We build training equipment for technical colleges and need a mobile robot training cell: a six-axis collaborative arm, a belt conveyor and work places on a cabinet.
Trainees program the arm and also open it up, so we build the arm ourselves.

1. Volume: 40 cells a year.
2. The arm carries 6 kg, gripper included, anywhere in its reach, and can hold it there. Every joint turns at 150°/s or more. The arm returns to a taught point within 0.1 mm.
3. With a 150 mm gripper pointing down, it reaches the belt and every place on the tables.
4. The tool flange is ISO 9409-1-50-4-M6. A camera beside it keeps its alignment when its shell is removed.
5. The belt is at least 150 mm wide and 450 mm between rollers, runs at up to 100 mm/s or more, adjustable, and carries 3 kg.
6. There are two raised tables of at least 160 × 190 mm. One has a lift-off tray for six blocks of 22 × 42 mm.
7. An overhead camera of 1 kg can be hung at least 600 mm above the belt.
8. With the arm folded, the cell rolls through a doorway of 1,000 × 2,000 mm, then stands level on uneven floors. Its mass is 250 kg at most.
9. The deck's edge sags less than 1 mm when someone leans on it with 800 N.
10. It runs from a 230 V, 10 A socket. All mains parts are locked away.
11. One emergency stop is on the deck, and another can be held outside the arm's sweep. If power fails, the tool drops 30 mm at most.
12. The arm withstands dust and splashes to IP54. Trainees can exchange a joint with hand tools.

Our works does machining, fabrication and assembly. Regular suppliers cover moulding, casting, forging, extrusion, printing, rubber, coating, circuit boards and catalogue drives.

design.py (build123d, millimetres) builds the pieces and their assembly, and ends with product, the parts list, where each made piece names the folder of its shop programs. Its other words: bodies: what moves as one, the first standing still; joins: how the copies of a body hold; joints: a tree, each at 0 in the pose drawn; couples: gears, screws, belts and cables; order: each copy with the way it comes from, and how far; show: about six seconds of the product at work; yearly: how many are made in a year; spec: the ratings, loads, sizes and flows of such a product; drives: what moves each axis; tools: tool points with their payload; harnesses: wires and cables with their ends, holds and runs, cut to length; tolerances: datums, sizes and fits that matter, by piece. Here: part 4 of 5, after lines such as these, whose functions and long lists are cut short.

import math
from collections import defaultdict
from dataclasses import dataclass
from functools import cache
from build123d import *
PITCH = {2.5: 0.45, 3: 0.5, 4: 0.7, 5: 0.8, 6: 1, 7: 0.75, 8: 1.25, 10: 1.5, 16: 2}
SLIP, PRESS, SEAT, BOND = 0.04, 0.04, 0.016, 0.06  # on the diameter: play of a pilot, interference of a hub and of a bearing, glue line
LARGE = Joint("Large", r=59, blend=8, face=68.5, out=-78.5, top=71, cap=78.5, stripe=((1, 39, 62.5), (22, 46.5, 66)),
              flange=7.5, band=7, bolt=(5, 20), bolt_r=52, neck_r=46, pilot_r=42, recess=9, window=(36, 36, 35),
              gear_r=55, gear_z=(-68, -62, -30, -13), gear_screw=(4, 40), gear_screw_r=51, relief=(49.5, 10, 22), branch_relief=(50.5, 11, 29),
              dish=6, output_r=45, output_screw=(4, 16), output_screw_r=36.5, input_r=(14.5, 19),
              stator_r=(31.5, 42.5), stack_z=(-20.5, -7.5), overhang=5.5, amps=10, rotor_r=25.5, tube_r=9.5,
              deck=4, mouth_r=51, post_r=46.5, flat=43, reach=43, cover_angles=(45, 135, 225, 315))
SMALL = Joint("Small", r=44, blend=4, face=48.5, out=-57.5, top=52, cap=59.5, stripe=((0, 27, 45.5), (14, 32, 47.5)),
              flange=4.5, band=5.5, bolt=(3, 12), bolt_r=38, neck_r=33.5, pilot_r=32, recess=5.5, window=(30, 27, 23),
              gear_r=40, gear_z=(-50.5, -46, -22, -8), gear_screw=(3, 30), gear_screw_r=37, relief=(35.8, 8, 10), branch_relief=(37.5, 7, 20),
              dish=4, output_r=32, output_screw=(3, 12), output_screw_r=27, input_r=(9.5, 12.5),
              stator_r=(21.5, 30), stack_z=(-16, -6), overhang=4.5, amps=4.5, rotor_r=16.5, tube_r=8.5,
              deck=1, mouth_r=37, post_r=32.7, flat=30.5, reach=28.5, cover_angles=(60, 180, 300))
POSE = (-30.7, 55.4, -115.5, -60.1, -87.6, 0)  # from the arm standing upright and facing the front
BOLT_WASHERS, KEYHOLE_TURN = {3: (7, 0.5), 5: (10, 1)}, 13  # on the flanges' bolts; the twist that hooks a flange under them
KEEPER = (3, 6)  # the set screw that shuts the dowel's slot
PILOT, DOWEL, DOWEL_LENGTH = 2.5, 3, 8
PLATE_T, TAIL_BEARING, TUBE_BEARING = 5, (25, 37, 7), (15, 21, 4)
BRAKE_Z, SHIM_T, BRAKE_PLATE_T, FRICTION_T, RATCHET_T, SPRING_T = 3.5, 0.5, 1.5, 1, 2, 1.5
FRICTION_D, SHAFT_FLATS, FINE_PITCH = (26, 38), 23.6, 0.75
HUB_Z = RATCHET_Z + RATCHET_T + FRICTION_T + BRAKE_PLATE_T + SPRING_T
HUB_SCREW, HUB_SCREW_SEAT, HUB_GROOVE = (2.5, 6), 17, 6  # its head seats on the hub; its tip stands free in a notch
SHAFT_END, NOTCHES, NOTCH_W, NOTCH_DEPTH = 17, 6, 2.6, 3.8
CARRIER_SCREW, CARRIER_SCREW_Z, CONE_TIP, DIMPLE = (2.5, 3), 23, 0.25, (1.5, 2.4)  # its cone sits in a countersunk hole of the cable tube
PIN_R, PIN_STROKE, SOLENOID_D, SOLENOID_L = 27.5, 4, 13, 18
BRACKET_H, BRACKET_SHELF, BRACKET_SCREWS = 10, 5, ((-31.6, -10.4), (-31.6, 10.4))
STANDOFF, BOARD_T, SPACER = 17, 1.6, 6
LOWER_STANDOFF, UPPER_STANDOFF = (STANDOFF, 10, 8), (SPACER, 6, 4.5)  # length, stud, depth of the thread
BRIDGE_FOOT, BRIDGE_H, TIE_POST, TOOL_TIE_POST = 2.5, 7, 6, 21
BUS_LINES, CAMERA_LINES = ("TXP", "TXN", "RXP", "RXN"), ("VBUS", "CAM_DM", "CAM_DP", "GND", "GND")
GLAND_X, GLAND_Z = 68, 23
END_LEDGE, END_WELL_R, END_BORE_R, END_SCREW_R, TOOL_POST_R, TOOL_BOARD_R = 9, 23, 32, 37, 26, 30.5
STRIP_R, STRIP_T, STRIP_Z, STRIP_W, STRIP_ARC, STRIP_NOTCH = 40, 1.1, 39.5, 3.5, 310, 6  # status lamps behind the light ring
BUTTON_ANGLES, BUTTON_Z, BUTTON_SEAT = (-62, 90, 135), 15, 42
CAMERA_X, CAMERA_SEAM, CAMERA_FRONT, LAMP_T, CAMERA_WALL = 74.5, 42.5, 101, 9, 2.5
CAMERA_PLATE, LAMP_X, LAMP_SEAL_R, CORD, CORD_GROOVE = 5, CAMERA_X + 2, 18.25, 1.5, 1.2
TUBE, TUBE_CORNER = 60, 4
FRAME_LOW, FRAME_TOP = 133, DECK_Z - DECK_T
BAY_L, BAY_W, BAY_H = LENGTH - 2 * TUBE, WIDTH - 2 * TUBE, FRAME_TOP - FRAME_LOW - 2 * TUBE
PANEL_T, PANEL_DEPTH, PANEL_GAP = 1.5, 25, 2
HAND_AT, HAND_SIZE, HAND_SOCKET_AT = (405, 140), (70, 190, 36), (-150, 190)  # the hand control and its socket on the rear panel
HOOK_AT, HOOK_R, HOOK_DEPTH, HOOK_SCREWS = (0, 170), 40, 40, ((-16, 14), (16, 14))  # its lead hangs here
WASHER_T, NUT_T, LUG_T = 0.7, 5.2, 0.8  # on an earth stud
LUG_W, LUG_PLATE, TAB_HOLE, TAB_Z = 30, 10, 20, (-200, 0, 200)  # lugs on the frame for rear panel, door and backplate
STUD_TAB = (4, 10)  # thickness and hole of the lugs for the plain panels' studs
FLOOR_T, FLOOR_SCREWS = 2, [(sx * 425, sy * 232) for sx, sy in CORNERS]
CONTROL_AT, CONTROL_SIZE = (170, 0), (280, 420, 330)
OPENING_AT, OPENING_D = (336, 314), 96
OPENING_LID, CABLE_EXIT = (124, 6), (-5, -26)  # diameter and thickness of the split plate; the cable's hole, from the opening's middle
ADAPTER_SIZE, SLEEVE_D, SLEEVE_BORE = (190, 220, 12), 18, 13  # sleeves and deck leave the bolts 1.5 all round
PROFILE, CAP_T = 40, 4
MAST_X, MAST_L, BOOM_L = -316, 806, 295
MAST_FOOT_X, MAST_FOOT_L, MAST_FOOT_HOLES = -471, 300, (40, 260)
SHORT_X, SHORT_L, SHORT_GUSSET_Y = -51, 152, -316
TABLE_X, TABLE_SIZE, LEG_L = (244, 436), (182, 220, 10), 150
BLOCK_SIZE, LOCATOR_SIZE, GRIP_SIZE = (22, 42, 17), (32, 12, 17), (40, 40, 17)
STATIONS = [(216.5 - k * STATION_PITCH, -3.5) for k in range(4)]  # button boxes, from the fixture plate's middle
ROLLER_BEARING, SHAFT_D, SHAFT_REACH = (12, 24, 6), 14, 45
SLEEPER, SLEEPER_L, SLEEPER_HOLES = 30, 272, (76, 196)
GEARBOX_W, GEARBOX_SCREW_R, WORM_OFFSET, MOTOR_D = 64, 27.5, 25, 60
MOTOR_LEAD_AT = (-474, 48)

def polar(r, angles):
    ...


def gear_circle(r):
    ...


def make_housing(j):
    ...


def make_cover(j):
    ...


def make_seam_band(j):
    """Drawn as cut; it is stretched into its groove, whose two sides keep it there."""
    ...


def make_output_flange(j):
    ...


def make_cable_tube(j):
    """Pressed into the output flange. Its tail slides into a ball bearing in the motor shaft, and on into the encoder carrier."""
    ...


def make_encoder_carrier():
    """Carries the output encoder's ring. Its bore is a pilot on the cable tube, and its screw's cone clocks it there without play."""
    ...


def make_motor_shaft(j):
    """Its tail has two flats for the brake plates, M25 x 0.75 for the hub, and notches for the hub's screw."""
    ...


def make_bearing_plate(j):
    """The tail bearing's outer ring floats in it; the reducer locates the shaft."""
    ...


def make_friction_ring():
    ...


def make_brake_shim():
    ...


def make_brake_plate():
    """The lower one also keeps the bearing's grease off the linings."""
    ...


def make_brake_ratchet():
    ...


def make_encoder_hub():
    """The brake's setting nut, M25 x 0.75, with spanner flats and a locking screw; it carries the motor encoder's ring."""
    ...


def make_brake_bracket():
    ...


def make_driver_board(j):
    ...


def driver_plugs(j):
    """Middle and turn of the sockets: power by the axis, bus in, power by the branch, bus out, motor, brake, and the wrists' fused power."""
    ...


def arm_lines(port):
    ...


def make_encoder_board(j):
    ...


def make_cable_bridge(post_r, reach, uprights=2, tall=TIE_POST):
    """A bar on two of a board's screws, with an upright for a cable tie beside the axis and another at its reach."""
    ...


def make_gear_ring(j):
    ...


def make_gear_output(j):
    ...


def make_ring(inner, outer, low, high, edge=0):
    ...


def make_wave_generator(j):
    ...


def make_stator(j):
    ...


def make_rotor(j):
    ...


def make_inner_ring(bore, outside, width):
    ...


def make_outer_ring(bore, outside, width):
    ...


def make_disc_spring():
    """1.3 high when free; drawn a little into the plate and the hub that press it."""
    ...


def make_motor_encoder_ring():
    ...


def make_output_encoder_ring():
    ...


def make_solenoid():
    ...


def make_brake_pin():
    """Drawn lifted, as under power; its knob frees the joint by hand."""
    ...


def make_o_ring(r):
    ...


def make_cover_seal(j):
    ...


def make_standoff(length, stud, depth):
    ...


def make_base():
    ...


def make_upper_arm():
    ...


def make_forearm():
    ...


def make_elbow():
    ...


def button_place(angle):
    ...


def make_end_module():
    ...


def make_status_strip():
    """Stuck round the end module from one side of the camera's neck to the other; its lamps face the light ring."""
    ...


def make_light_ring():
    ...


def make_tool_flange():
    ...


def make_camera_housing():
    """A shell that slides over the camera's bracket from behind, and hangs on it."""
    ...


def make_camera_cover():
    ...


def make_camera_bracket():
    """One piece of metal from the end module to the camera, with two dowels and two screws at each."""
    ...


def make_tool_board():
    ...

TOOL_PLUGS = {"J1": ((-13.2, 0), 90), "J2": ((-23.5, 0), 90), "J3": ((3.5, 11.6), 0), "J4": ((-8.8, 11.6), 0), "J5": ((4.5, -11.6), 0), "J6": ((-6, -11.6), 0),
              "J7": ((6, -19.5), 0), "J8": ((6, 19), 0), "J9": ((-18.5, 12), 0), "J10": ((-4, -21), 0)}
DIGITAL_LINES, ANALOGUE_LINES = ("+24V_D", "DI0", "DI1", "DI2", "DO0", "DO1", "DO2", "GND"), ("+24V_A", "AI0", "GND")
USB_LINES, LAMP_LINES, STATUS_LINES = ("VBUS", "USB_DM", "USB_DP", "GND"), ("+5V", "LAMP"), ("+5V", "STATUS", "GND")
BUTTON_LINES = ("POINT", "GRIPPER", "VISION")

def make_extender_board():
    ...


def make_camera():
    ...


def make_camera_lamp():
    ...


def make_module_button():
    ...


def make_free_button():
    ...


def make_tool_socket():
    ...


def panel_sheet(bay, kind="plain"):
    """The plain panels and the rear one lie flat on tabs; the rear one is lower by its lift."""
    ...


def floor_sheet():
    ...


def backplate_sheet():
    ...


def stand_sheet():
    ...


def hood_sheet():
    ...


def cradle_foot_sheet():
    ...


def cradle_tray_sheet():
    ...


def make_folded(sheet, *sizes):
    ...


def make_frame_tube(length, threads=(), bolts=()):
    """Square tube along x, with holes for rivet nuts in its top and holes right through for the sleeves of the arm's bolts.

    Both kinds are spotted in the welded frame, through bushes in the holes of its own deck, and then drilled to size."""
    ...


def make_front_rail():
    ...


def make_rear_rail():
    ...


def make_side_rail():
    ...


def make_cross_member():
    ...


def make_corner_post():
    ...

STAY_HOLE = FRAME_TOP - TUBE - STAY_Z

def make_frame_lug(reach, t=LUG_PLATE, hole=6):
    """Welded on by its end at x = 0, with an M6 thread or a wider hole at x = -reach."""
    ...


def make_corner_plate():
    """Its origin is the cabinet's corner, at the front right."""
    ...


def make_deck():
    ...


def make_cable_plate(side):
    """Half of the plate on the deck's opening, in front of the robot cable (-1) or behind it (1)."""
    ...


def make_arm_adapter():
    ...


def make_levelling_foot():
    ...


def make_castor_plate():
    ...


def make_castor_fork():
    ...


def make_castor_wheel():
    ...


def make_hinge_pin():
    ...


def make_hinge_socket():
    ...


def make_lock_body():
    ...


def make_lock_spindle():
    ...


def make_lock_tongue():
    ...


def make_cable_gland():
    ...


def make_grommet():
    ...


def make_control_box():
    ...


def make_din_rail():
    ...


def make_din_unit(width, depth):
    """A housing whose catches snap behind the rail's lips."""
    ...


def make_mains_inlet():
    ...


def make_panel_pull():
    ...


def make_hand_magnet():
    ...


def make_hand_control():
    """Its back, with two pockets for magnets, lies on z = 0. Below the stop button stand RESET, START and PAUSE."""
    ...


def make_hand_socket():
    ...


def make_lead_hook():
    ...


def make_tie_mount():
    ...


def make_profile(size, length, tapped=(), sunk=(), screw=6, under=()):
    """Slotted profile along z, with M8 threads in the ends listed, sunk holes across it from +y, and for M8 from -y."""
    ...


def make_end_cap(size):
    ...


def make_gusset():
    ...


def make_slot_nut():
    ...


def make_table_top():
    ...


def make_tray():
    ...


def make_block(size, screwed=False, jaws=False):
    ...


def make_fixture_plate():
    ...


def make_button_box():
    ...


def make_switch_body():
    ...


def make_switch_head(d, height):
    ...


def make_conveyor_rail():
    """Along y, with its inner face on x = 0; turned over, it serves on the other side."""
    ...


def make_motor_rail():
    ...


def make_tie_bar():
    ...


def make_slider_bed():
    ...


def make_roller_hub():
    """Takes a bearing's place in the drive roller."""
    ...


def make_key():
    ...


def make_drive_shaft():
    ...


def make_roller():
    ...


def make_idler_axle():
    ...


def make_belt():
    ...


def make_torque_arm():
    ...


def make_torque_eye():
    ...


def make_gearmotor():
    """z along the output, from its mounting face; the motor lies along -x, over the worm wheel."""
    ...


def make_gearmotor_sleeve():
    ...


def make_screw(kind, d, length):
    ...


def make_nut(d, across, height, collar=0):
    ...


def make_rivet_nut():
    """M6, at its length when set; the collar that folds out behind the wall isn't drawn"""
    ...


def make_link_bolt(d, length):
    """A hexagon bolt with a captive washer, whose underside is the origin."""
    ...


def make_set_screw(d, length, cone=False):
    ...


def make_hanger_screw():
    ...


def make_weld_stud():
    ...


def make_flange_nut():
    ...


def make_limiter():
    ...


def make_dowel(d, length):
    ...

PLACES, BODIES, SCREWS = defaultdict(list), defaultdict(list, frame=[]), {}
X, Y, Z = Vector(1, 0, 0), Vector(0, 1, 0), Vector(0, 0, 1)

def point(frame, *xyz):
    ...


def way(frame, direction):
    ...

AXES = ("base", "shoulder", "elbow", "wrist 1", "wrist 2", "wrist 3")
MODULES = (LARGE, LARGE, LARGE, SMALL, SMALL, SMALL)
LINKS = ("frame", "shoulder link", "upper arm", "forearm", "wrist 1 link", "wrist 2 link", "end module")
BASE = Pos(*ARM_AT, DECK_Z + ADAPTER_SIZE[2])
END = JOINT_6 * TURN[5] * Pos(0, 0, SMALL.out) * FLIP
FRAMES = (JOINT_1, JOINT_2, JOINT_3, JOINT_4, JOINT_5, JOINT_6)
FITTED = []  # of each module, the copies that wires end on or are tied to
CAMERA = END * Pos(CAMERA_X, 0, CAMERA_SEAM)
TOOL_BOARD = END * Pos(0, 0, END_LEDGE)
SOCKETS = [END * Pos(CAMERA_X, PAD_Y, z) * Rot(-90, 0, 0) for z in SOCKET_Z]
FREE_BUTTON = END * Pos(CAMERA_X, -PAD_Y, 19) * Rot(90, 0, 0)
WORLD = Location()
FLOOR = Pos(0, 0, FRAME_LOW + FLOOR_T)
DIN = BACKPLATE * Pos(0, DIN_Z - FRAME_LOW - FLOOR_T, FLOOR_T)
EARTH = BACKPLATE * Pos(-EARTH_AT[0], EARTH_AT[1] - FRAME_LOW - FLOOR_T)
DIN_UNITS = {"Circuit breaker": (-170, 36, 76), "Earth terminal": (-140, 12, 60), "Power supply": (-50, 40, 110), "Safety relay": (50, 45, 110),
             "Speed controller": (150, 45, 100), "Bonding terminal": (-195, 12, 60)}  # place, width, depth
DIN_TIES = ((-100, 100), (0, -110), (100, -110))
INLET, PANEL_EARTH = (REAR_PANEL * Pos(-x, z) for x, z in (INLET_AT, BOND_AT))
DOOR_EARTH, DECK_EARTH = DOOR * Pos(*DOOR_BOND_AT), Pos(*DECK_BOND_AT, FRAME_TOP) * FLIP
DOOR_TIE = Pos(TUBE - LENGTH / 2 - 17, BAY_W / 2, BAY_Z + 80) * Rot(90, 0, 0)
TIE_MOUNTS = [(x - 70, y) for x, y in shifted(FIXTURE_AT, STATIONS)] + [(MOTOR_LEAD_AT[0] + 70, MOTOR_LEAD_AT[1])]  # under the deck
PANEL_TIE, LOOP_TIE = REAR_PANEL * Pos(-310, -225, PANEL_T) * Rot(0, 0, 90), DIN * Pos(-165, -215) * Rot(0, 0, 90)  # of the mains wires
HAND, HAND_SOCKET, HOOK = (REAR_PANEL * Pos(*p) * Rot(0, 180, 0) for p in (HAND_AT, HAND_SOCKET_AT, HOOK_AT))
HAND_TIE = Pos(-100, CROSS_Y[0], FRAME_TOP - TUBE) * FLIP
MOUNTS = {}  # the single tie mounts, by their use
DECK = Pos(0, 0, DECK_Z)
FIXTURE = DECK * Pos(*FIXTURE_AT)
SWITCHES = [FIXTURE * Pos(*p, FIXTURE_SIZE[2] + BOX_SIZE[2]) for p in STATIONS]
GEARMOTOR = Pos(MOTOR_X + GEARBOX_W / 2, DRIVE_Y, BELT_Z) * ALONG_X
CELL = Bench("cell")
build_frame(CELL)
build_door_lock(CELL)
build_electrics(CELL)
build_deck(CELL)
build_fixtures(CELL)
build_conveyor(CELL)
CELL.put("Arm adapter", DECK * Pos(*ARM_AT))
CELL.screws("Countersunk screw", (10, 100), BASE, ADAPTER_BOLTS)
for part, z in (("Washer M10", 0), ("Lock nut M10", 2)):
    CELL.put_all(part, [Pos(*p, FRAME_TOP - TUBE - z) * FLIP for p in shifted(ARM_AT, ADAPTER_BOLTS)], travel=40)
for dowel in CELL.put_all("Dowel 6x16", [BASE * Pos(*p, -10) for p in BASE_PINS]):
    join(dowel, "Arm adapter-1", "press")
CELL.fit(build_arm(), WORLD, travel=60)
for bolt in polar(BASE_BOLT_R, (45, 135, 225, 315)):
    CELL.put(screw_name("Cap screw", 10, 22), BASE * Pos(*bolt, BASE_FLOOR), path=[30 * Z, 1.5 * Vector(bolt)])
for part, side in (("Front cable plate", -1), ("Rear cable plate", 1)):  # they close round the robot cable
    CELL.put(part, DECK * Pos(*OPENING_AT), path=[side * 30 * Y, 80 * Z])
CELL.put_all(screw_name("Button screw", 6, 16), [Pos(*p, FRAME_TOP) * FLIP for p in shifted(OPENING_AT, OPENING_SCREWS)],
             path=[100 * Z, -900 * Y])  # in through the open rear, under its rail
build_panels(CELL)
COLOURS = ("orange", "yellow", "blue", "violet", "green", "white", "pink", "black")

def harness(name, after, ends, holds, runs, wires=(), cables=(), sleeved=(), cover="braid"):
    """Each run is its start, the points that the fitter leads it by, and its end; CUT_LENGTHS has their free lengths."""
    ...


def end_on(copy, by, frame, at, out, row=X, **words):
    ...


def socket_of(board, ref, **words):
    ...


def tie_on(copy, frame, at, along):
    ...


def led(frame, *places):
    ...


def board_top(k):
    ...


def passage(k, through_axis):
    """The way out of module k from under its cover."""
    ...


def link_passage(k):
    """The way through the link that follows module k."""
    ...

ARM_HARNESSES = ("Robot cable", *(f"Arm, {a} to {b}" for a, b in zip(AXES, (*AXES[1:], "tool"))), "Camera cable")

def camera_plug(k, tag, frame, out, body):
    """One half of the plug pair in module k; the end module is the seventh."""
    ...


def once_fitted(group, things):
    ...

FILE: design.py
def module_side(k, tag):
    """The end of a harness that comes "in" to module k or goes "out": its plugs, its tie, the runs between them, and its way."""
    j, top, fitted, through_axis = MODULES[k], board_top(k), FITTED[k], (k < 2) == (tag == "in")
    power, x = ("J8" if k == 2 else "J1", 0.2) if through_axis else ("J3", j.reach + 2.8)
    arch, ends, runs = 29 if j is LARGE else 22.5, {}, []
    for kind, ref in (("power", power), ("signal", "J2" if tag == "in" else "J4")):
        px, py = driver_plugs(j)[ref][0]
        ends[f"{kind} {tag}"] = socket_of(fitted["driver"], ref, fitted_in_place=True, keyed="by a numbered sleeve on its lead")
        runs.append([f"tie {tag}", point(top, (x + px) / 2, py / 2, arch), f"{kind} {tag}"])
    coupling = top * Pos(j.reach / 2 + 1.5, 3, arch - 4.5)
    ends[f"camera {tag}"] = camera_plug(k, tag, coupling, -X if through_axis else X, LINKS[k + (k < 2)])
    runs.append([f"tie {tag}", f"camera {tag}"])
    return ends, {f"tie {tag}": tie_on(fitted["bridge"], top, (x, 0, BRIDGE_H + TIE_POST / 2), Z)}, runs, passage(k, through_axis)


def power_wires(source, gauge, amps, plus="+48V"):
    return [[net, f"{source}.{pin}", f"power in.{pin}", f"AWG{gauge} PTFE flex {colour}", amps] for pin, net, colour in ((1, plus, "red"), (2, "GND", "black"))]


def twisted_pairs(source, cores):
    """Two pairs of torsion-rated robot wire with no jacket; a core is its net and its two pins."""
    cores = [[net, str(a), str(b), colour, 0.05] for (net, a, b), colour in zip(cores, COLOURS)]
    return [{"kind": "2x0.05 twisted pair, thin-wall FEP torsion cable", "d": 1, "from": source, "to": "signal in", "cores": cores[n:n + 2]} for n in (0, 2)]


CAMERA_CORES = list(zip(("VBUS", "CAM_DM", "CAM_DP", "CAM_GND", "SCREEN"), ("red", "white", "green", "black", "grey"), (0.25, 0.02, 0.02, 0.25, 0)))


def camera_wires(source, first=1):
    return [[net, f"{source}.{first + n}", f"camera in.{n + 1}", f"AWG28 PTFE flex {colour}", amps] for n, (net, colour, amps) in enumerate(CAMERA_CORES) if n in (0, 3)]


def camera_pair(source, first=1):
    cores = [[net, str(first + n), str(n + 1), colour, amps] for n, (net, colour, amps) in enumerate(CAMERA_CORES) if n in (1, 2, 4)]
    return [{"kind": "3x0.03 screened torsion cable, FEP pair and drain wire", "d": 1, "from": source, "to": "camera in", "cores": cores}]


def wire_arm():
    ends, holds, runs, way_out = module_side(0, "in")
    cores = [("+48V", "red 1.5 mm2", 9), ("GND", "black 1.5 mm2", 9), *zip(arm_lines("A"), COLOURS, [0.05] * 4), *CAMERA_CORES]
    harness(ARM_HARNESSES[0], "@base module",
            {"box": end_on("Control box-1", "M23 12", CONTROL_TOP, (100, 170, 0), Z, after="@arm", amps=20, mm2=2.5),
             "strip": {"by": "strip", "at": point(BASE, 42, 0, GLAND_Z), "along": way(BASE, -X)}, **ends},
            {"gland": {"by": "Cable gland-1", "at": point(BASE, GLAND_X + 15, 0, GLAND_Z), "along": way(BASE, X)}, **holds},
            [["box", *led(DECK * Pos(*OPENING_AT), (0, -25, -70), (*CABLE_EXIT, OPENING_LID[1] / 2), (-45, -36, 45)), "gland"], ["gland", "strip"],
             ["strip", point(BASE, 9, 0, GLAND_Z + 9), *way_out[::-1], "tie in"], *runs],
            power_wires("strip", 16, 9) + camera_wires("strip", 7),
            [{"kind": "12x0.14 screened robot cable", "d": 9, "from": "box", "to": "strip",
              "cores": [[net, str(n), str(n), colour, amps] for n, (net, colour, amps) in enumerate(cores, 1)]},
             *twisted_pairs("strip", [(net, n + 2, n) for n, net in enumerate(arm_lines("A"), 1)]), *camera_pair("strip", 7)])

    bus = twisted_pairs("signal out", [(f"{arm_lines('B')[a - 1]}>{arm_lines('A')[b - 1]}", a, b) for a, b in enumerate((3, 4, 1, 2), 1)])
    data, camera_supply = bus + camera_pair("camera out"), camera_wires("camera out")
    for k, (gauge, amps) in enumerate(((16, 9), (16, 7), (20, 4), (20, 3.2), (20, 2.2))):
        a, b, later = module_side(k, "out"), module_side(k + 1, "in"), f"@{AXES[k + 1]} module"
        harness(ARM_HARNESSES[k + 1], f"@{AXES[k]} module", a[0] | once_fitted(later, b[0]), a[1] | once_fitted(later, b[1]),
                [["tie out", *a[3], *link_passage(k), *b[3][::-1], "tie in"], *a[2], *b[2]],
                power_wires("power out", gauge, amps, "+48V_WRISTS>+48V" if k == 2 else "+48V") + camera_supply, data, sleeved=[0] * (k == 1))
    ends, holds, runs, way_out = module_side(5, "out")
    coupling, later = TOOL_TOP * Pos(6, 18, 24), "@end module body"
    harness(ARM_HARNESSES[6], "@wrist 3 module",
            ends | once_fitted(later, {"power in": socket_of("Tool board-1", "J1"), "signal in": socket_of("Tool board-1", "J2"),
                                       "camera in": camera_plug(6, "in", coupling, -X, LINKS[6])}),
            holds | once_fitted(later, {"tie in": tie_on("Tool cable bridge-1", TOOL_TOP, (0.6, 0, BRIDGE_H + TOOL_TIE_POST - TIE_POST / 2), Z)}),
            [["tie out", *way_out, "tie in"], *runs, ["tie in", point(TOOL_TOP, -6, 0, 32), "power in"],
             ["tie in", point(TOOL_TOP, -9, -7, 32), "signal in"], ["tie in", *led(TOOL_TOP, (-5, 4, 33), (-10, 13, 27)), "camera in"]],
            power_wires("power out", 20, 1) + camera_supply, data)
    harness(ARM_HARNESSES[7], "@camera unit",
            {"camera out": camera_plug(6, "out", coupling, X, LINKS[6]), "extender": socket_of("Extender board-1", "J1")}, {},
            [["camera out", *led(END, (22, 9, 31), (34, 2, 27), (54, 0, 24), (64, -8, 6), (84, -8, 4), (80, -3, 12)), "extender"]],
            cables=[{"kind": "5x0.08 screened USB cable, micro twinax", "d": 2, "from": "camera out", "to": "extender",
                     "cores": [[net if net == line else f"{net}>{line}", str(n), str(n), colour, amps]
                               for n, ((net, colour, amps), line) in enumerate(zip(CAMERA_CORES, CAMERA_LINES), 1)]}])

    for k, (j, fitted, frame) in enumerate(zip(MODULES, FITTED, FRAMES)):
        top, plugs, (x, y) = board_top(k), driver_plugs(j), polar(j.stator_r[1] - 2, [15])[0]
        gauge, arch = (16, 30) if j is LARGE else (20, 23)
        harness(f"Motor, {AXES[k]}", fitted["bridge"],
                {"windings": end_on(fitted["stator"], "lead", frame, (x, y, j.stack_z[1] + 2.8), X, Y, pitch=2.4),
                 "plug": socket_of(fitted["driver"], "J5", fitted_in_place=True)}, {},
                [["windings", point(frame, j.flat + 4.5, y, j.deck + 6), *led(top, (j.flat + 2.5, y, 0), (j.flat - 6, y + 7, arch - 5), (8, plugs["J5"][0][1] - 4, arch)), "plug"]],
                [[f"PHASE_{phase}", f"windings.{n}", f"plug.{n}", f"AWG{gauge} PTFE flex {colour}", j.amps]
                 for n, (phase, colour) in enumerate(zip("UVW", ("red", "white", "black")), 1)])
        harness(f"Brake, {AXES[k]}", fitted["bridge"],
                {"coil": end_on(fitted["solenoid"], "lead", frame, (-PIN_R, -5.2, j.deck + PLATE_T + BRACKET_H + SOLENOID_L), Z, pitch=1),
                 "plug": socket_of(fitted["driver"], "J6")}, {},
                [["coil", *led(top, (-PIN_R + 2, -14, 12), (-17, plugs["J6"][0][1] + 5, 14)), "plug"]],
                [["+48V_BRAKE", "coil.1", "plug.1", "AWG28 PTFE red", 0.04], ["BRAKE", "coil.2", "plug.2", "AWG28 PTFE blue", 0.04]])


def fine_wires(a, b, nets):
    return [[net, f"{a}.{n}", f"{b}.{n}", "AWG28 PTFE " + ("black" if net == "GND" else "red" if net[0] == "+" else COLOURS[n - 1]),
             0.75 if net[0] == "+" or net == "GND" and len(nets) > 2 else 0.1] for n, net in enumerate(nets, 1)]


def wire_end_module():
    board, extender, marked = "Tool board-1", "Extender board-1", {"keyed": "by the length of its lead"}
    for n, (angle, line, bend) in enumerate(zip(BUTTON_ANGLES, BUTTON_LINES, ((11, -22, 12), (1, 24, 12), (-19, 18, 12))), 1):
        harness(f"{line.capitalize()} button", "Module button-3",
                {"button": end_on(f"Module button-{n}", "lead", END * button_place(angle), (0, 0, -9), -Z, Y, pitch=1.2), "plug": socket_of(board, f"J{n + 6}", **marked)},
                {}, [["button", point(TOOL_TOP, *bend), "plug"]], fine_wires("button", "plug", (line, "GND")))

    def tool_socket(copy, place, count):
        pins = {str(n): point(place, *p, -8) for n, p in enumerate(polar(2, range(0, 360, 360 // count)), 1)}
        return end_on(copy, "solder", place, (0, 0, -8), -Z, pins=pins)

    refs = {"digital": "J3", "analogue": "J4", "light": "J5", "free": "J6"}  # the analogue socket's two spare pins are left out
    harness("Camera pod", "Free button-1",  # soldered in the open housing; the plugs pass through the bracket's foot
            {**once_fitted("@camera pod", {name: socket_of(board, ref, **marked) for name, ref in refs.items()}),
             "lamp": end_on("Camera lamp-1", "JST SH 2", END, (CAMERA_X + 1, -12.5, CAMERA_FRONT), -Z),
             "digital socket": tool_socket("Digital tool socket-1", SOCKETS[1], 8), "analogue socket": tool_socket("Analogue tool socket-1", SOCKETS[0], 3),
             "free button": end_on("Free button-1", "solder", FREE_BUTTON, (0, 0, -8), -Z, pitch=2)},
            {"tie": {**tie_on("Tool cable bridge-1", TOOL_TOP, (23, 0, BRIDGE_H + 2.3), X), "after": "@camera pod"},
             "fork": {"at": point(END, 58, 0, 18), "along": way(END, X), "body": LINKS[6]}},
            [*([name, point(TOOL_TOP, (TOOL_PLUGS[ref][0][0] + 12) / 2, 0.75 * TOOL_PLUGS[ref][0][1], 16), "tie"] for name, ref in refs.items()),
             ["tie", "fork"], *(["fork", name] for name in ("digital socket", "analogue socket", "free button")),
             ["fork", *led(CAMERA, (1, -18, -14), (1, -21, 5), (14, -19, 25), (-10, -18, 38)), "lamp"]],
            fine_wires("digital", "digital socket", DIGITAL_LINES) + fine_wires("analogue", "analogue socket", ANALOGUE_LINES)
            + fine_wires("light", "lamp", LAMP_LINES) + fine_wires("free", "free button", ("FREE", "GND")))
    harness("Camera lead", "Extender board-1", {"plug": socket_of(extender, "J2", **marked), "camera": end_on("Camera-1", "lead", CAMERA, (13, 0, 8), X, Y, pitch=1)}, {},
            [["plug", *led(CAMERA, (14, 0, -23), (23, 0, -7)), "camera"]], fine_wires("plug", "camera", USB_LINES))
    harness("Status lead", "Status strip-1",
            {"strip": end_on("Status strip-1", "lead", END, (0, -STRIP_R, STRIP_Z + 1), Y, pitch=1), "plug": socket_of(board, "J10", **marked)}, {},
            [["strip", point(END, 0, -28, STRIP_Z - 3), "plug"]], fine_wires("strip", "plug", STATUS_LINES))


def terminals(piece, side, pitch, shift=0):
    """Ferrules in the upper (1) or lower (-1) terminals of a unit on the DIN rail."""
    x, _, depth = DIN_UNITS[piece]
    return end_on(piece + "-1", "ferrule", DIN, (x + shift, 45 * side, depth - 30), side * Y, pitch=pitch)

def wire_cabinet():
    ties = [tie_on(f"Tie mount-{n}", DIN, (*p, 10), X) for n, p in enumerate(DIN_TIES, 1)]
    under_deck = [tie_on(f"Tie mount-{n}", WORLD, (*p, FRAME_TOP - 9.2), X) for n, p in enumerate(TIE_MOUNTS, len(DIN_TIES) + 1)]
    live, neutral, earth = (f"1.5 mm2 600 V {colour}" for colour in ("brown", "blue", "green-yellow"))
    harness("Mains inlet", "@rear panel",  # the loop lets the panel stand on the floor; the earth wire is the longest at the inlet
            {"inlet": end_on("Mains inlet-1", "spade 4.8", INLET, (0, -6, 24), Z, pitch=20),
             "inlet earth": end_on("Mains inlet-1", "spade 4.8", INLET, (0, 6, 24), Z),
             "breaker": terminals("Circuit breaker", -1, 18), "terminal": terminals("Earth terminal", -1, 5),
             "stud": end_on("Earth stud-2", "ring M6", EARTH, (0, 0, FLOOR_T + WASHER_T + NUT_T), -Y, Z),
             "panel": end_on("Earth stud-3", "ring M6", PANEL_EARTH, (0, 0, PANEL_T + WASHER_T + NUT_T), X, Z)},
            {"panel tie": tie_on(MOUNTS["panel"], PANEL_TIE, (0, 0, 10.5), X), "loop tie": tie_on(MOUNTS["loop"], LOOP_TIE, (0, 0, 10.5), X)},
            [["inlet", *led(INLET, (30, 5, 70), (66, -5, 35)), "panel tie"], ["inlet earth", *led(INLET, (25, 30, 85), (68, 15, 35)), "panel tie"],
             ["panel", point(PANEL_EARTH, 65, -30, 12), "panel tie"],
             ["panel tie", *led(PANEL_TIE, (-45, 20, 45), (-85, 90, 120)), point(LOOP_TIE, -80, 0, 70), "loop tie"],
             ["loop tie", "breaker"], ["loop tie", "terminal"], ["loop tie", "stud"]],
            [["L", "inlet.1", "breaker.1", live, 6], ["N", "inlet.2", "breaker.2", neutral, 6], ["PE", "inlet earth.1", "stud.1", earth],
             ["PE", "terminal.1", "panel.1", earth]], sleeved=[3], cover="sleeve")
    harness("Mains feed", "Control box-1",
            {"breaker": terminals("Circuit breaker", 1, 18), "earth": terminals("Earth terminal", 1, 5), "supply": terminals("Power supply", 1, 8),
             "box": end_on("Control box-1", "C13", CONTROL_TOP, (-100, 60, 0), Z)}, {"tie": ties[0]},
            [["breaker", "tie"], ["earth", "tie"], ["tie", "supply"], ["tie", *led(DIN, (-60, 130, 15), (-55, 160, -60)), "box"]],
            [["L1", "breaker.1", "supply.1", live, 1], ["N1", "breaker.2", "supply.2", neutral, 1], ["PE", "earth.1", "supply.3", earth],
             ["L1", "breaker.1", "box.1", live, 5], ["N1", "breaker.2", "box.2", neutral, 5], ["PE", "earth.2", "box.3", earth]], sleeved=[3])
    harness("Deck earth", "@deck with legs",
            {"terminal": terminals("Bonding terminal", 1, 5), "deck": end_on("Earth screw-1", "ring M6", DECK_EARTH, (0, 0, WASHER_T), X, Z)}, {},
            [["terminal", *led(DECK_EARTH, (70, -50, 170), (62, 0, 40)), "deck"]], [["PE", "terminal.1", "deck.1", earth]])
    harness("Door earth", "Front panel-1",
            {"terminal": terminals("Bonding terminal", -1, 5), "door": end_on("Earth stud-1", "ring M6", DOOR_EARTH, (0, 0, PANEL_T + WASHER_T + NUT_T), Y, Z)},
            {"tie": tie_on(MOUNTS["door"], DOOR_TIE, (0, 0, 8), Y)},
            [["terminal", *led(DIN, (-200, -85, 70)), *led(DOOR_TIE, (110, -10, 60), (35, 50, 20)), "tie"], ["tie", point(DOOR_EARTH, -25, 90, 70), "door"]],
            [["PE", "terminal.1", "door.1", "1.5 mm2 flex green-yellow"]])
    harness("24 V", "Speed controller-1",
            {"supply": terminals("Power supply", -1, 7), "relay": terminals("Safety relay", -1, 7), "speed": terminals("Speed controller", -1, 7)},
            {"tie 1": ties[1], "tie 2": ties[2]}, [["supply", "tie 1"], ["tie 1", "relay"], ["tie 1", "tie 2"], ["tie 2", "speed"]],
            [["+24V", "supply.1", "relay.1", "1 mm2 red", 0.2], ["+24V", "supply.2", "relay.3", "1 mm2 red", 4], ["0V", "supply.3", "relay.2", "1 mm2 blue", 0.2],
             ["0V", "supply.4", "speed.2", "1 mm2 blue", 4], ["+24V_SAFE", "relay.4", "speed.1", "1 mm2 orange", 4]])
    harness("Conveyor motor", "@conveyor",
            {"speed": terminals("Speed controller", 1, 7, 12), "motor": end_on("Gearmotor-1", "lead", GEARMOTOR, (-192, WORM_OFFSET, -GEARBOX_W / 2), -X, Z)},
            {"tie": under_deck[4]},
            [["speed", "tie"], ["tie", *led(DECK * Pos(*MOTOR_LEAD_AT), (22, 0, -30), (0, 0, -5), (-10, 0, 60)), "motor"]],
            cables=[{"kind": "2x0.75 cable", "d": 5.6, "from": "speed", "to": "motor", "cores": [["M+", "1", "1", "red", 4], ["M-", "2", "2", "black", 4]]}])
    couplings = {}
    for n, (body, place, p) in enumerate(zip(["Emergency stop body-1", *(f"Push button body-{n}" for n in (1, 2, 3))], SWITCHES, STATIONS), 1):
        nets = nets_at(f"switch {n}")
        coupling = {"by": f"Micro-Fit 2x{len(nets) // 2}", "at": point(FIXTURE, *p, -50), "row": [1, 0, 0], "after": "@fixture"}
        couplings[f"switch {n}"] = {**coupling, "out": [0, 0, -1], "mates": f"Switch lead {n}.plug"}
        harness(f"Switch lead {n}", body,  # soldered on the bench; the plug drops through plate and deck
                {"switch": end_on(body, "solder", place, (0, 0, -32), -Z, pitch=4), "plug": {**coupling, "out": [0, 0, 1], "mates": f"Buttons.switch {n}"}},
                {}, [["switch", "plug"]], [[net, f"switch.{k}", f"plug.{k}", f"AWG22 {COLOURS[k]}", 0.05] for k, net in enumerate(nets, 1)])
    nets, coupling = nets_at("hand"), {"by": "Micro-Fit 2x5", "at": point(HAND_TIE, 60, 0, 12), "row": [0, 1, 0], "after": "@rear panel"}
    couplings["hand"] = {**coupling, "out": [-1, 0, 0], "mates": "Hand control socket.plug"}
    harness("Hand control socket", "@rear panel",  # its plug is parted when the panel is lifted off
            {"socket": end_on("Hand control socket-1", "lead", HAND_SOCKET, (0, 0, -10), -Z, pitch=1.3), "plug": {**coupling, "out": [1, 0, 0], "mates": "Buttons.hand"}},
            {}, [["socket", *led(HAND_TIE, (0, -120, 110), (150, -70, 60)), "plug"]],
            [[net, f"socket.{k}", f"plug.{k}", f"AWG26 {colour}", 0.05] for k, (net, colour) in enumerate(zip(nets, CORE_COLOURS), 1)], sleeved=[0])
    harness("Hand control lead", "Hand control-1",
            {"control": end_on("Hand control-1", "lead", HAND, (0, -HAND_SIZE[1] / 2, HAND_SIZE[2] / 2), -Y),
             "plug": end_on("Hand control socket-1", "M12 12", HAND_SOCKET, (0, 0, 12), Z, exit=[0, 0, -1])}, {},
            [["control", *led(HOOK, (-380, -270, 16), (-250, -360, 12), (-100, -300, 8), *hanging_loops(), (60, -200, 36), (105, -240, 36), (148, -180, 36)), "plug"]],
            cables=[{"kind": "10x0.14 cable", "d": 6, "from": "control", "to": "plug",
                     "cores": [[net, str(k), str(k), colour, 0.05] for k, (net, colour) in enumerate(zip(nets, CORE_COLOURS), 1)]}])
    harness("Buttons", "@fixture",
            {**couplings, "relay": terminals("Safety relay", 1, 4.2), "speed": terminals("Speed controller", 1, 4.2, -11),
             "box": end_on("Control box-1", "pluggable 3.81 18", CONTROL_TOP, (-100, -80, 0), Z, Y)},
            {**{f"tie {n}": tie for n, tie in enumerate(under_deck[:4], 1)}, "hand tie": tie_on(MOUNTS["hand"], HAND_TIE, (0, 0, 10), X),
             "fork": {"at": point(DIN, 20, 230, 30), "along": [0, 0, -1]}},
            [*([f"switch {n}", *led(FIXTURE * Pos(*p), (-16, 0, -85), (-36, 0, -45)), f"tie {n}"] for n, p in enumerate(STATIONS, 1)),
             *([f"tie {n}", f"tie {n + 1}"] for n in (1, 2, 3)), ["tie 4", "fork"], ["fork", "relay"], ["fork", point(DIN, 60, 170, -100), "box"],
             ["fork", "speed"], ["hand tie", *led(HAND_TIE, (-55, 45, 10), (-115, 160, 5)), "fork"], ["hand", "hand tie"]],
            [[net, a, b, f"AWG22 {CORE_COLOURS[n // 2 % len(CORE_COLOURS)]}", 0.05] for n, (net, a, b) in enumerate(CONTROL_WIRES)], sleeved=range(4, 12))


def hanging_loops(count=2, drop=270):
    """The hand control's lead over its hook: each turn lies a little further out."""
    r, points = HOOK_R + 4, []
    for k in range(count + 1):
        points += [(x, y, 6 + 12 * k) for x, y in ((-r, -drop / 2), *polar(r, range(180, -1, -45)))]
        points += [(x, y - drop, 12 + 12 * k) for x, y in polar(r, range(0, -181, -45))] * (k < count)
    return points


def nets_at(end):
    """The nets of the control wires at one end, by pin."""
    pins = {int(pin.split(".")[1]): net for net, *both in CONTROL_WIRES for pin in both if pin.startswith(end + ".")}
    return [pins[n] for n in sorted(pins)]


CORE_COLOURS = (*COLOURS, "grey", "brown")
CONTROL_PAIRS = [("RESET", "hand", 5, "relay", 5), ("START", "hand", 7, "box", 1), ("PAUSE", "hand", 9, "box", 3),
                 ("SAFE_A", "relay", 7, "box", 5), ("SAFE_B", "relay", 9, "box", 7), ("RUN", "box", 9, "speed", 1), ("SPEED", "box", 11, "speed", 3),
                 ("INPUT_A", "switch 2", 1, "box", 13), ("INPUT_B", "switch 3", 1, "box", 15), ("INPUT_C", "switch 4", 1, "box", 17)]  # net, and the first pin at each end
CONTROL_WIRES = [("STOP_A1", "relay.1", "switch 1.1"), ("STOP_A2", "switch 1.2", "hand.1"), ("STOP_A3", "hand.2", "relay.2"),
                 ("STOP_B1", "relay.3", "switch 1.3"), ("STOP_B2", "switch 1.4", "hand.3"), ("STOP_B3", "hand.4", "relay.4"),
                 *((f"{net}{k + 1}", f"{a}.{m + k}", f"{b}.{n + k}") for net, a, m, b, n in CONTROL_PAIRS for k in (0, 1))]
CONTROL_TOP, TOOL_TOP = FLOOR * Pos(*CONTROL_AT, CONTROL_SIZE[2]), TOOL_BOARD * Pos(0, 0, BOARD_T)
CUT_LENGTHS = {
    "Robot cable": [485, 41, 205, 49, 60, 28],
    "Camera cable": [140],
    "Arm, base to shoulder": [190, 50, 65, 28, 49, 60, 28],
    "Arm, shoulder to elbow": [325, 50, 65, 28, 50, 90, 28],
    "Arm, elbow to wrist 1": [480, 45, 60, 28, 35, 55, 17],
    "Arm, wrist 1 to wrist 2": [155, 35, 45, 17, 33, 55, 17],
    "Arm, wrist 2 to wrist 3": [155, 35, 45, 17, 33, 55, 17],
    "Arm, wrist 3 to tool": [140, 35, 45, 17, 32, 50, 45],
    "Hand control socket": [420],
    "Hand control lead": [3000],
    "Point button": [21],
    "Gripper button": [25],
    "Vision button": [23],
    "Camera pod": [32, 45, 33, 40, 37, 30, 33, 29, 150],
    "Camera lead": [53],
    "Status lead": [36],
    "Mains inlet": [170, 225, 190, 480, 180, 175, 90],
    "Mains feed": [110, 80, 120, 420],
    "Deck earth": [360],
    "Door earth": [480, 240],
    "24 V": [125, 125, 105, 120],
    "Conveyor motor": [440, 220],
    "Buttons": [135, 135, 135, 135, 180, 180, 180, 160, 200, 415, 235, 300, 55],
    **{f"Switch lead {n}": [86] for n in (1, 2, 3, 4)},
    **{f"Motor, {axis}": [130 if j is LARGE else 100] for axis, j in zip(AXES, MODULES)},
    **{f"Brake, {axis}": [65 if j is LARGE else 45] for axis, j in zip(AXES, MODULES)},
}
wire_arm()
wire_end_module()
wire_cabinet()


# ---------------------------------------------------------------- materials and bought units
ALUMINIUM, CAST, EXTRUDED, STEEL, SHEET = "aluminium 6061-T6", "aluminium A356", "aluminium 6063-T6", "mild steel S235", "steel DC01"
ARM_GREY, SILVER, CABINET_GREY = "#434241 paint", "#c4c4c4 paint", "#757473 paint"
LARGE_GEAR = "strain wave reducer, hollow unit 25, 100 to 1, 67 N m, bore 29, ring 110, crossed roller output bearing"
SMALL_GEAR = "strain wave reducer, hollow unit 17, 100 to 1, 24 N m, bore 19, ring 80, crossed roller output bearing"
LARGE_MOTOR = "frameless torque motor 85 x 13, bore 51, 1.4 N m, 48 V, 10 A, 3600 rpm"
SMALL_MOTOR = "frameless torque motor 60 x 10, bore 33, 0.5 N m, 48 V, 4.5 A, 4600 rpm"
TAIL_BALL_BEARING = "deep groove ball bearing 6805 ZZ C3, 25 x 37 x 7, 4.3 kN"
HAND_CONTROL = "robot hand control with emergency stop (2 NC), reset, start and pause buttons, 24 V 1 A, 3 m lead"
THIN_BEARING = "thin section ball bearing 6702 ZZ, 15 x 21 x 4, radial, 0.94 kN"
DISC_SPRING = "disc spring for ball bearings 39.6 x 25.5 x 0.5, 100 N"
SOLENOID = "tubular locking solenoid 13 x 18, 48 V 1.5 W, sprung pin 4, stroke 4, hand release"
WORM_MOTOR = "worm gear motor 24 V 60 W, 60 to 1, 50 rpm, 4 N m, hollow shaft 11 with keyway 4, suppressed"
CASTOR = "swivel castor, top plate, 65 x 45 nylon, 150 kg"
LOCK = "cam lock 19 x 60"
STOP_BUTTON, PUSH_BUTTON = "emergency stop button 22 mm, 29 mm head, 2 NC, 24 V 3 A", "push button 22 mm, 1 NO, 24 V 3 A"
STANDARDS = {"Cap screw": "ISO4762 M", "Button screw": "ISO7380 M", "Countersunk screw": "ISO10642 M", "Tapping screw": "TAPPING "}


def made(material, finish, *threads):
    return {"material": material, "finish": finish, **({"threads": list(threads)} if threads else {})}


def bought(name, material, finish, grams, **more):
    return {"bought": name, "material": material, "finish": finish, "grams": grams, **more}


def thread(d, start, end, male=False, pitch=None):
    return {"male": male, "d": d, "pitch": pitch or PITCH[d], "from": list(start), "to": list(end)}


def standoff(length, stud, depth, grams):
    return bought(f"male-female hexagon standoff M3 x {length} + {stud}, brass", "brass", "brass", grams,
                  threads=[thread(3, (0, 0, 0), (0, 0, -stud), male=True), thread(3, (0, 0, length), (0, 0, length - depth))])


def fine_thread(d, start, end, male=False):
    return thread(d, (0, 0, start), (0, 0, end), male, FINE_PITCH)


def link_bolt(d, length, grams):
    return bought(f"hexagon bolt with captive hardened washer, ISO 10644 M{d} x {length}, 10.9", "steel", "zinc steel", grams,
                  threads=[thread(d, (0, 0, 0), (0, 0, BOLT_WASHERS[d][1] - length), male=True)])


def output_threads(j):
    return [thread(j.output_screw[0], (*p, j.gear_z[0]), (*p, j.gear_z[0] + 9)) for p in gear_circle(j.output_screw_r)]


def close_fits(*seats, pilots=()):
    """Round faces about z, as (diameter, z). Seats are held to a band of 0.016, under half of a hub's interference; pilots to their own grade."""
    return {"features": [{"at": [0, 0, z], "d": round(d, 3), "size": size} for d, z, size in (*((*seat, [-0.008, 0.008]) for seat in seats), *pilots)]}


def in_folders(pieces):
    return {name: words if "bought" in words else {"folder": name.lower().replace(" ", "_"), **words} for name, words in pieces.items()}


def copies(name, piece):
    return [place * piece for place in PLACES[name]]


def arm_at(*angles, **more):
    return {**{axis: round(angle - q, 1) for axis, angle, q in zip(AXES, angles, POSE)}, **more}


if __name__ == "__main__":
    assembly = Compound(children=[
        *copies("Large housing", make_housing(LARGE)),  # Large housing
        *copies("Small housing", make_housing(SMALL)),  # Small housing
        *copies("Large cover", make_cover(LARGE)),  # Large cover
        *copies("Small cover", make_cover(SMALL)),  # Small cover
        *copies("Large seam band", make_seam_band(LARGE)),  # Large seam band
        *copies("Small seam band", make_seam_band(SMALL)),  # Small seam band
        *copies("Large output flange", make_output_flange(LARGE)),  # Large output flange
        *copies("Small output flange", make_output_flange(SMALL)),  # Small output flange
        *copies("Large cable tube", make_cable_tube(LARGE)),  # Large cable tube
        *copies("Small cable tube", make_cable_tube(SMALL)),  # Small cable tube
        *copies("Encoder carrier", make_encoder_carrier()),  # Encoder carrier
        *copies("Tube bearing inner ring", make_inner_ring(*TUBE_BEARING)),  # Tube bearing inner ring
        *copies("Tube bearing outer ring", make_outer_ring(*TUBE_BEARING)),  # Tube bearing outer ring
        *copies("Large motor shaft", make_motor_shaft(LARGE)),  # Large motor shaft
        *copies("Small motor shaft", make_motor_shaft(SMALL)),  # Small motor shaft
        *copies("Large bearing plate", make_bearing_plate(LARGE)),  # Large bearing plate
        *copies("Small bearing plate", make_bearing_plate(SMALL)),  # Small bearing plate
        *copies("Friction ring", make_friction_ring()),  # Friction ring
        *copies("Brake ratchet", make_brake_ratchet()),  # Brake ratchet
        *copies("Brake plate", make_brake_plate()),  # Brake plate
        *copies("Brake shim", make_brake_shim()),  # Brake shim
        *copies("Encoder hub", make_encoder_hub()),  # Encoder hub
        *copies("Carrier set screw, thread lock", make_set_screw(*CARRIER_SCREW, cone=True)),  # Carrier set screw, thread lock
        *copies("Keeper screw, thread lock", make_set_screw(*KEEPER)),  # Keeper screw, thread lock
        *copies("Brake bracket", make_brake_bracket()),  # Brake bracket
        *copies("Large driver board", make_driver_board(LARGE)),  # Large driver board
        *copies("Small driver board", make_driver_board(SMALL)),  # Small driver board
        *copies("Large encoder board", make_encoder_board(LARGE)),  # Large encoder board
        *copies("Small encoder board", make_encoder_board(SMALL)),  # Small encoder board
        *copies("Large cable bridge", make_cable_bridge(LARGE.post_r, LARGE.reach)),  # Large cable bridge
        *copies("Small cable bridge", make_cable_bridge(SMALL.post_r, SMALL.reach)),  # Small cable bridge
        *copies("Large reducer ring", make_gear_ring(LARGE)),  # Large reducer ring
        *copies("Large reducer output", make_gear_output(LARGE)),  # Large reducer output
        *copies("Large wave generator", make_wave_generator(LARGE)),  # Large wave generator
        *copies("Small reducer ring", make_gear_ring(SMALL)),  # Small reducer ring
        *copies("Small reducer output", make_gear_output(SMALL)),  # Small reducer output
        *copies("Small wave generator", make_wave_generator(SMALL)),  # Small wave generator
        *copies("Large motor stator", make_stator(LARGE)),  # Large motor stator
        *copies("Large motor rotor", make_rotor(LARGE)),  # Large motor rotor
        *copies("Small motor stator", make_stator(SMALL)),  # Small motor stator
        *copies("Small motor rotor", make_rotor(SMALL)),  # Small motor rotor
        *copies("Tail bearing inner ring", make_inner_ring(*TAIL_BEARING)),  # Tail bearing inner ring
        *copies("Tail bearing outer ring", make_outer_ring(*TAIL_BEARING)),  # Tail bearing outer ring
        *copies("Large brake disc spring", make_disc_spring()),  # Large brake disc spring
        *copies("Small brake disc spring", make_disc_spring()),  # Small brake disc spring
        *copies("Brake solenoid", make_solenoid()),  # Brake solenoid
        *copies("Brake pin", make_brake_pin()),  # Brake pin
        *copies("Motor encoder ring", make_motor_encoder_ring()),  # Motor encoder ring
        *copies("Output encoder ring", make_output_encoder_ring()),  # Output encoder ring
        *copies("Large cover seal", make_cover_seal(LARGE)),  # Large cover seal
        *copies("Small cover seal", make_cover_seal(SMALL)),  # Small cover seal
        *copies("Lower standoff", make_standoff(*LOWER_STANDOFF)),  # Lower standoff
        *copies("Upper standoff", make_standoff(*UPPER_STANDOFF)),  # Upper standoff
        *copies("Board spacer", make_ring(1.6, 3, 0, SPACER)),  # Board spacer
        *copies("Base", make_base()),  # Base
        *copies("Upper arm", make_upper_arm()),  # Upper arm
        *copies("Elbow", make_elbow()),  # Elbow
        *copies("Forearm", make_forearm()),  # Forearm
        *copies("Cable gland", make_cable_gland()),  # Cable gland
        *copies("End module", make_end_module()),  # End module
        *copies("Light ring", make_light_ring()),  # Light ring
        *copies("Status strip", make_status_strip()),  # Status strip
        *copies("Tool flange", make_tool_flange()),  # Tool flange
        *copies("Tool board", make_tool_board()),  # Tool board
        *copies("Tool cable bridge", make_cable_bridge(TOOL_POST_R, TOOL_POST_R, 1, TOOL_TIE_POST)),  # Tool cable bridge
        *copies("Module button", make_module_button()),  # Module button
        *copies("Free button", make_free_button()),  # Free button
        *copies("Digital tool socket", make_tool_socket()),  # Digital tool socket
        *copies("Analogue tool socket", make_tool_socket()),  # Analogue tool socket
        *copies("Camera housing", make_camera_housing()),  # Camera housing
        *copies("Camera cover", make_camera_cover()),  # Camera cover
        *copies("Camera bracket", make_camera_bracket()),  # Camera bracket
        *copies("Extender board", make_extender_board()),  # Extender board
        *copies("Camera", make_camera()),  # Camera
        *copies("Lamp seal", make_o_ring(LAMP_SEAL_R)),  # Lamp seal
        *copies("Camera lamp", make_camera_lamp()),  # Camera lamp
        *copies("Corner post", make_corner_post()),  # Corner post
        *copies("Front rail", make_front_rail()),  # Front rail
        *copies("Rear rail", make_rear_rail()),  # Rear rail
        *copies("Side rail", make_side_rail()),  # Side rail
        *copies("Long bottom rail", make_frame_tube(BAY_L)),  # Long bottom rail
        *copies("Short bottom rail", make_frame_tube(BAY_W)),  # Short bottom rail
        *copies("Cross member", make_cross_member()),  # Cross member
        *copies("Crush sleeve", make_ring(SLEEVE_BORE / 2, (SLEEVE_D - BOND) / 2, 0, TUBE)),  # Crush sleeve
        *copies("Frame tab", make_frame_lug(TAB_HOLE)),  # Frame tab
        *copies("Backplate stay", make_frame_lug(STAY_HOLE)),  # Backplate stay
        *copies("Stud tab", make_frame_lug(TAB_HOLE, *STUD_TAB)),  # Stud tab
        *copies("Flush rivet nut", make_rivet_nut()),  # Flush rivet nut
        *copies("Deck grommet", make_grommet()),  # Deck grommet
        *copies("Corner plate", make_corner_plate()),  # Corner plate
        *copies("Front cable plate", make_cable_plate(-1)),  # Front cable plate
        *copies("Rear cable plate", make_cable_plate(1)),  # Rear cable plate
        *copies("Deck", make_deck()),  # Deck
        *copies("Arm adapter", make_arm_adapter()),  # Arm adapter
        *copies("Front panel", make_folded(panel_sheet, BAY_L)),  # Front panel
        *copies("Side panel", make_folded(panel_sheet, BAY_W)),  # Side panel
        *copies("Rear panel", make_folded(panel_sheet, BAY_L, "rear")),  # Rear panel
        *copies("Door", make_folded(panel_sheet, BAY_W, "door")),  # Door
        *copies("Weld stud", make_weld_stud()),  # Weld stud
        *copies("Flange nut M6", make_flange_nut()),  # Flange nut M6
        *copies("Hanger screw", make_hanger_screw()),  # Hanger screw
        *copies("Panel pull", make_panel_pull()),  # Panel pull
        *copies("Hinge pin", make_hinge_pin()),  # Hinge pin
        *copies("Hinge socket", make_hinge_socket()),  # Hinge socket
        *copies("Door lock body", make_lock_body()),  # Door lock body
        *copies("Door lock spindle", make_lock_spindle()),  # Door lock spindle
        *copies("Door lock tongue", make_lock_tongue()),  # Door lock tongue
        *copies("Door lock nut", make_nut(19, 24, 4)),  # Door lock nut
        *copies("Levelling foot", make_levelling_foot()),  # Levelling foot
        *copies("Foot lock nut", make_nut(16, 24, 8)),  # Foot lock nut
        *copies("Castor plate", make_castor_plate()),  # Castor plate
        *copies("Castor fork", make_castor_fork()),  # Castor fork
        *copies("Castor wheel", make_castor_wheel()),  # Castor wheel
        *copies("Cabinet floor", make_folded(floor_sheet)),  # Cabinet floor
        *copies("Backplate", make_folded(backplate_sheet)),  # Backplate
        *copies("Control box", make_control_box()),  # Control box
        *copies("DIN rail", make_din_rail()),  # DIN rail
        *copies("Circuit breaker", make_din_unit(*DIN_UNITS["Circuit breaker"][1:])),  # Circuit breaker
        *copies("Earth terminal", make_din_unit(*DIN_UNITS["Earth terminal"][1:])),  # Earth terminal
        *copies("Bonding terminal", make_din_unit(*DIN_UNITS["Bonding terminal"][1:])),  # Bonding terminal
        *copies("Power supply", make_din_unit(*DIN_UNITS["Power supply"][1:])),  # Power supply
        *copies("Safety relay", make_din_unit(*DIN_UNITS["Safety relay"][1:])),  # Safety relay
        *copies("Speed controller", make_din_unit(*DIN_UNITS["Speed controller"][1:])),  # Speed controller
        *copies("Mains inlet", make_mains_inlet()),  # Mains inlet
        *copies("Hand control", make_hand_control()),  # Hand control
        *copies("Hand control stop head", make_switch_head(40, 20)),  # Hand control stop head
        *copies("Hand control magnet", make_hand_magnet()),  # Hand control magnet
        *copies("Hand control socket", make_hand_socket()),  # Hand control socket
        *copies("Socket nut", make_nut(16, 19, 4)),  # Socket nut
        *copies("Lead hook", make_lead_hook()),  # Lead hook
        *copies("Earth stud", make_screw("Button screw", 6, 20)),  # Earth stud
        *copies("Earth screw", make_screw("Button screw", 6, 10)),  # Earth screw
        *copies("Toothed washer", make_ring(3.2, 5.5, 0, WASHER_T)),  # Toothed washer
        *copies("Tie mount", make_tie_mount()),  # Tie mount
        *copies("Camera post", make_profile(PROFILE, MAST_L, (0, MAST_L))),  # Camera post
        *copies("Boom", make_profile(PROFILE, BOOM_L, (), (PROFILE / 2 - CAP_T,), 8)),  # Boom
        *copies("Post foot rail", make_profile(PROFILE, MAST_FOOT_L, (), MAST_FOOT_HOLES, 6, (MAST_X - MAST_FOOT_X,))),  # Post foot rail
        *copies("Short rail", make_profile(PROFILE, SHORT_L)),  # Short rail
        *copies("Table leg", make_profile(PROFILE, LEG_L, (0, LEG_L))),  # Table leg
        *copies("Conveyor sleeper", make_profile(SLEEPER, SLEEPER_L, (), SLEEPER_HOLES)),  # Conveyor sleeper
        *copies("End cap 40", make_end_cap(PROFILE)),  # End cap 40
        *copies("End cap 30", make_end_cap(SLEEPER)),  # End cap 30
        *copies("Gusset", make_gusset()),  # Gusset
        *copies("Slot nut", make_slot_nut()),  # Slot nut
        *copies("Table top", make_table_top()),  # Table top
        *copies("Tray", make_tray()),  # Tray
        *copies("Tray locator", make_block(LOCATOR_SIZE, True)),  # Tray locator
        *copies("Tray grip block", make_block(GRIP_SIZE, True, True)),  # Tray grip block
        *copies("Work block", make_block(BLOCK_SIZE)),  # Work block
        *copies("Fixture plate", make_fixture_plate()),  # Fixture plate
        *copies("Fixture sleeve", make_limiter()),  # Fixture sleeve
        *copies("Button box", make_button_box()),  # Button box
        *copies("Emergency stop body", make_switch_body()),  # Emergency stop body
        *copies("Emergency stop head", make_switch_head(29, 28)),  # Emergency stop head
        *copies("Push button body", make_switch_body()),  # Push button body
        *copies("Push button head", make_switch_head(24, 9)),  # Push button head
        *copies("Switch nut", make_nut(22, 27, 4)),  # Switch nut
        *copies("Cradle foot", make_folded(cradle_foot_sheet)),  # Cradle foot
        *copies("Cradle tray", make_folded(cradle_tray_sheet)),  # Cradle tray
        *copies("Conveyor rail", make_conveyor_rail()),  # Conveyor rail
        *copies("Conveyor motor rail", make_motor_rail()),  # Conveyor motor rail
        *copies("Tie bar", make_tie_bar()),  # Tie bar
        *copies("Conveyor stand", make_folded(stand_sheet)),  # Conveyor stand
        *copies("Slider bed", make_slider_bed()),  # Slider bed
        *copies("Roller hub", make_roller_hub()),  # Roller hub
        *copies("Drive shaft", make_drive_shaft()),  # Drive shaft
        *copies("Drive key", make_key()),  # Drive key
        *copies("Conveyor roller", make_roller()),  # Conveyor roller
        *copies("Idler axle", make_idler_axle()),  # Idler axle
        *copies("Roller bearing inner ring", make_inner_ring(*ROLLER_BEARING)),  # Roller bearing inner ring
        *copies("Roller bearing outer ring", make_outer_ring(*ROLLER_BEARING)),  # Roller bearing outer ring
        *copies("Conveyor belt", make_belt()),  # Conveyor belt
        *copies("Torque arm", make_torque_arm()),  # Torque arm
        *copies("Torque arm eye", make_torque_eye()),  # Torque arm eye
        *copies("Gearmotor", make_gearmotor()),  # Gearmotor
        *copies("Gearmotor output", make_gearmotor_sleeve()),  # Gearmotor output
        *copies("Motor hood", make_folded(hood_sheet)),  # Motor hood
        *copies("Dowel 3x8", make_dowel(DOWEL, DOWEL_LENGTH)),  # Dowel 3x8
        *copies("Dowel 6x16", make_dowel(6, 16)),  # Dowel 6x16
        *copies("Nut M6", make_nut(6, 10, NUT_T)),  # Nut M6
        *copies("Washer M10", make_ring(5.25, 10, 0, 2)),  # Washer M10
        *copies("Lock nut M10", make_nut(10, 16, 8.4, 3)),  # Lock nut M10
        *copies("Button screw M3x6, thread lock", make_screw("Button screw", 3, 6)),  # Button screw M3x6, thread lock
        *copies("Button screw M5x20, thread lock", make_screw("Button screw", 5, 20)),  # Button screw M5x20, thread lock
        *copies("Button screw M5x30", make_screw("Button screw", 5, 30)),  # Button screw M5x30
        *copies("Button screw M6x10", make_screw("Button screw", 6, 10)),  # Button screw M6x10
        *copies("Button screw M6x12", make_screw("Button screw", 6, 12)),  # Button screw M6x12
        *copies("Button screw M6x16", make_screw("Button screw", 6, 16)),  # Button screw M6x16
        *copies("Button screw M8x16", make_screw("Button screw", 8, 16)),  # Button screw M8x16
        *copies("Cap screw M2.5x6, thread lock", make_screw("Cap screw", *HUB_SCREW)),  # Cap screw M2.5x6, thread lock

        *copies("Cap screw M3x5, thread lock", make_screw("Cap screw", 3, 5)),  # Cap screw M3x5, thread lock
        *copies("Cap screw M3x8, thread lock", make_screw("Cap screw", 3, 8)),  # Cap screw M3x8, thread lock
        *copies("Cap screw M3x10, thread lock", make_screw("Cap screw", 3, 10)),  # Cap screw M3x10, thread lock
        *copies("Cap screw M3x12, thread lock", make_screw("Cap screw", 3, 12)),  # Cap screw M3x12, thread lock
        *copies("Cap screw M3x14, thread lock", make_screw("Cap screw", 3, 14)),  # Cap screw M3x14, thread lock
        *copies("Cap screw M3x30, thread lock", make_screw("Cap screw", 3, 30)),  # Cap screw M3x30, thread lock
        *copies("Cap screw M4x16, thread lock", make_screw("Cap screw", 4, 16)),  # Cap screw M4x16, thread lock
        *copies("Cap screw M4x40, thread lock", make_screw("Cap screw", 4, 40)),  # Cap screw M4x40, thread lock
        *copies("Cap screw M6x25", make_screw("Cap screw", 6, 25)),  # Cap screw M6x25
        *copies("Cap screw M6x30", make_screw("Cap screw", 6, 30)),  # Cap screw M6x30
        *copies("Cap screw M6x35", make_screw("Cap screw", 6, 35)),  # Cap screw M6x35
        *copies("Cap screw M8x40", make_screw("Cap screw", 8, 40)),  # Cap screw M8x40
        *copies("Cap screw M10x22, thread lock", make_screw("Cap screw", 10, 22)),  # Cap screw M10x22, thread lock
        *copies("Countersunk screw M4x16, thread lock", make_screw("Countersunk screw", 4, 16)),  # Countersunk screw M4x16, thread lock
        *copies("Countersunk screw M4x40, thread lock", make_screw("Countersunk screw", 4, 40)),  # Countersunk screw M4x40, thread lock
        *copies("Countersunk screw M6x25", make_screw("Countersunk screw", 6, 25)),  # Countersunk screw M6x25
        *copies("Countersunk screw M8x25", make_screw("Countersunk screw", 8, 25)),  # Countersunk screw M8x25
        *copies("Countersunk screw M10x100", make_screw("Countersunk screw", 10, 100)),  # Countersunk screw M10x100
        *copies("Large link bolt, thread lock", make_link_bolt(*LARGE.bolt)),  # Large link bolt, thread lock
        *copies("Small link bolt, thread lock", make_link_bolt(*SMALL.bolt)),  # Small link bolt, thread lock
        *copies("Tapping screw 2.2x9.5", make_screw("Tapping screw", 2.2, 9.5)),  # Tapping screw 2.2x9.5
        *copies("Tapping screw 2.9x13", make_screw("Tapping screw", 2.9, 13)),  # Tapping screw 2.9x13
        *copies("Tapping screw 4.2x16", make_screw("Tapping screw", 4.2, 16)),  # Tapping screw 4.2x16
    ])

product = {
    "name": "Cobot training cell with a six-axis robot arm",
    "yearly": 40,
    "pieces": in_folders({
        "Large housing": made(CAST, ARM_GREY),
        "Small housing": made(CAST, ARM_GREY),
        "Large cover": made("PA12", ARM_GREY),
        "Small cover": made("PA12", ARM_GREY),
        "Large seam band": made("rubber NBR", "black rubber"),
        "Small seam band": made("rubber NBR", "black rubber"),
        "Large output flange": made("aluminium 7075-T6", "aluminium"),
        "Small output flange": made("aluminium 7075-T6", "aluminium"),
        "Large cable tube": made(ALUMINIUM, "aluminium"),
        "Small cable tube": made(ALUMINIUM, "aluminium"),
        "Encoder carrier": made("stainless steel 303", "stainless steel"),
        "Tube bearing inner ring": bought(THIN_BEARING, "bearing steel", "bright steel", 1.2),
        "Tube bearing outer ring": bought(THIN_BEARING, "bearing steel", "bright steel", 2.2),
        "Large motor shaft": made("steel C45", "steel", fine_thread(TAIL_BEARING[0], LARGE.deck + SHAFT_END, LARGE.deck + HUB_Z - SPRING_T, True)),
        "Small motor shaft": made("steel C45", "steel", fine_thread(TAIL_BEARING[0], SMALL.deck + SHAFT_END, SMALL.deck + HUB_Z - SPRING_T, True)),
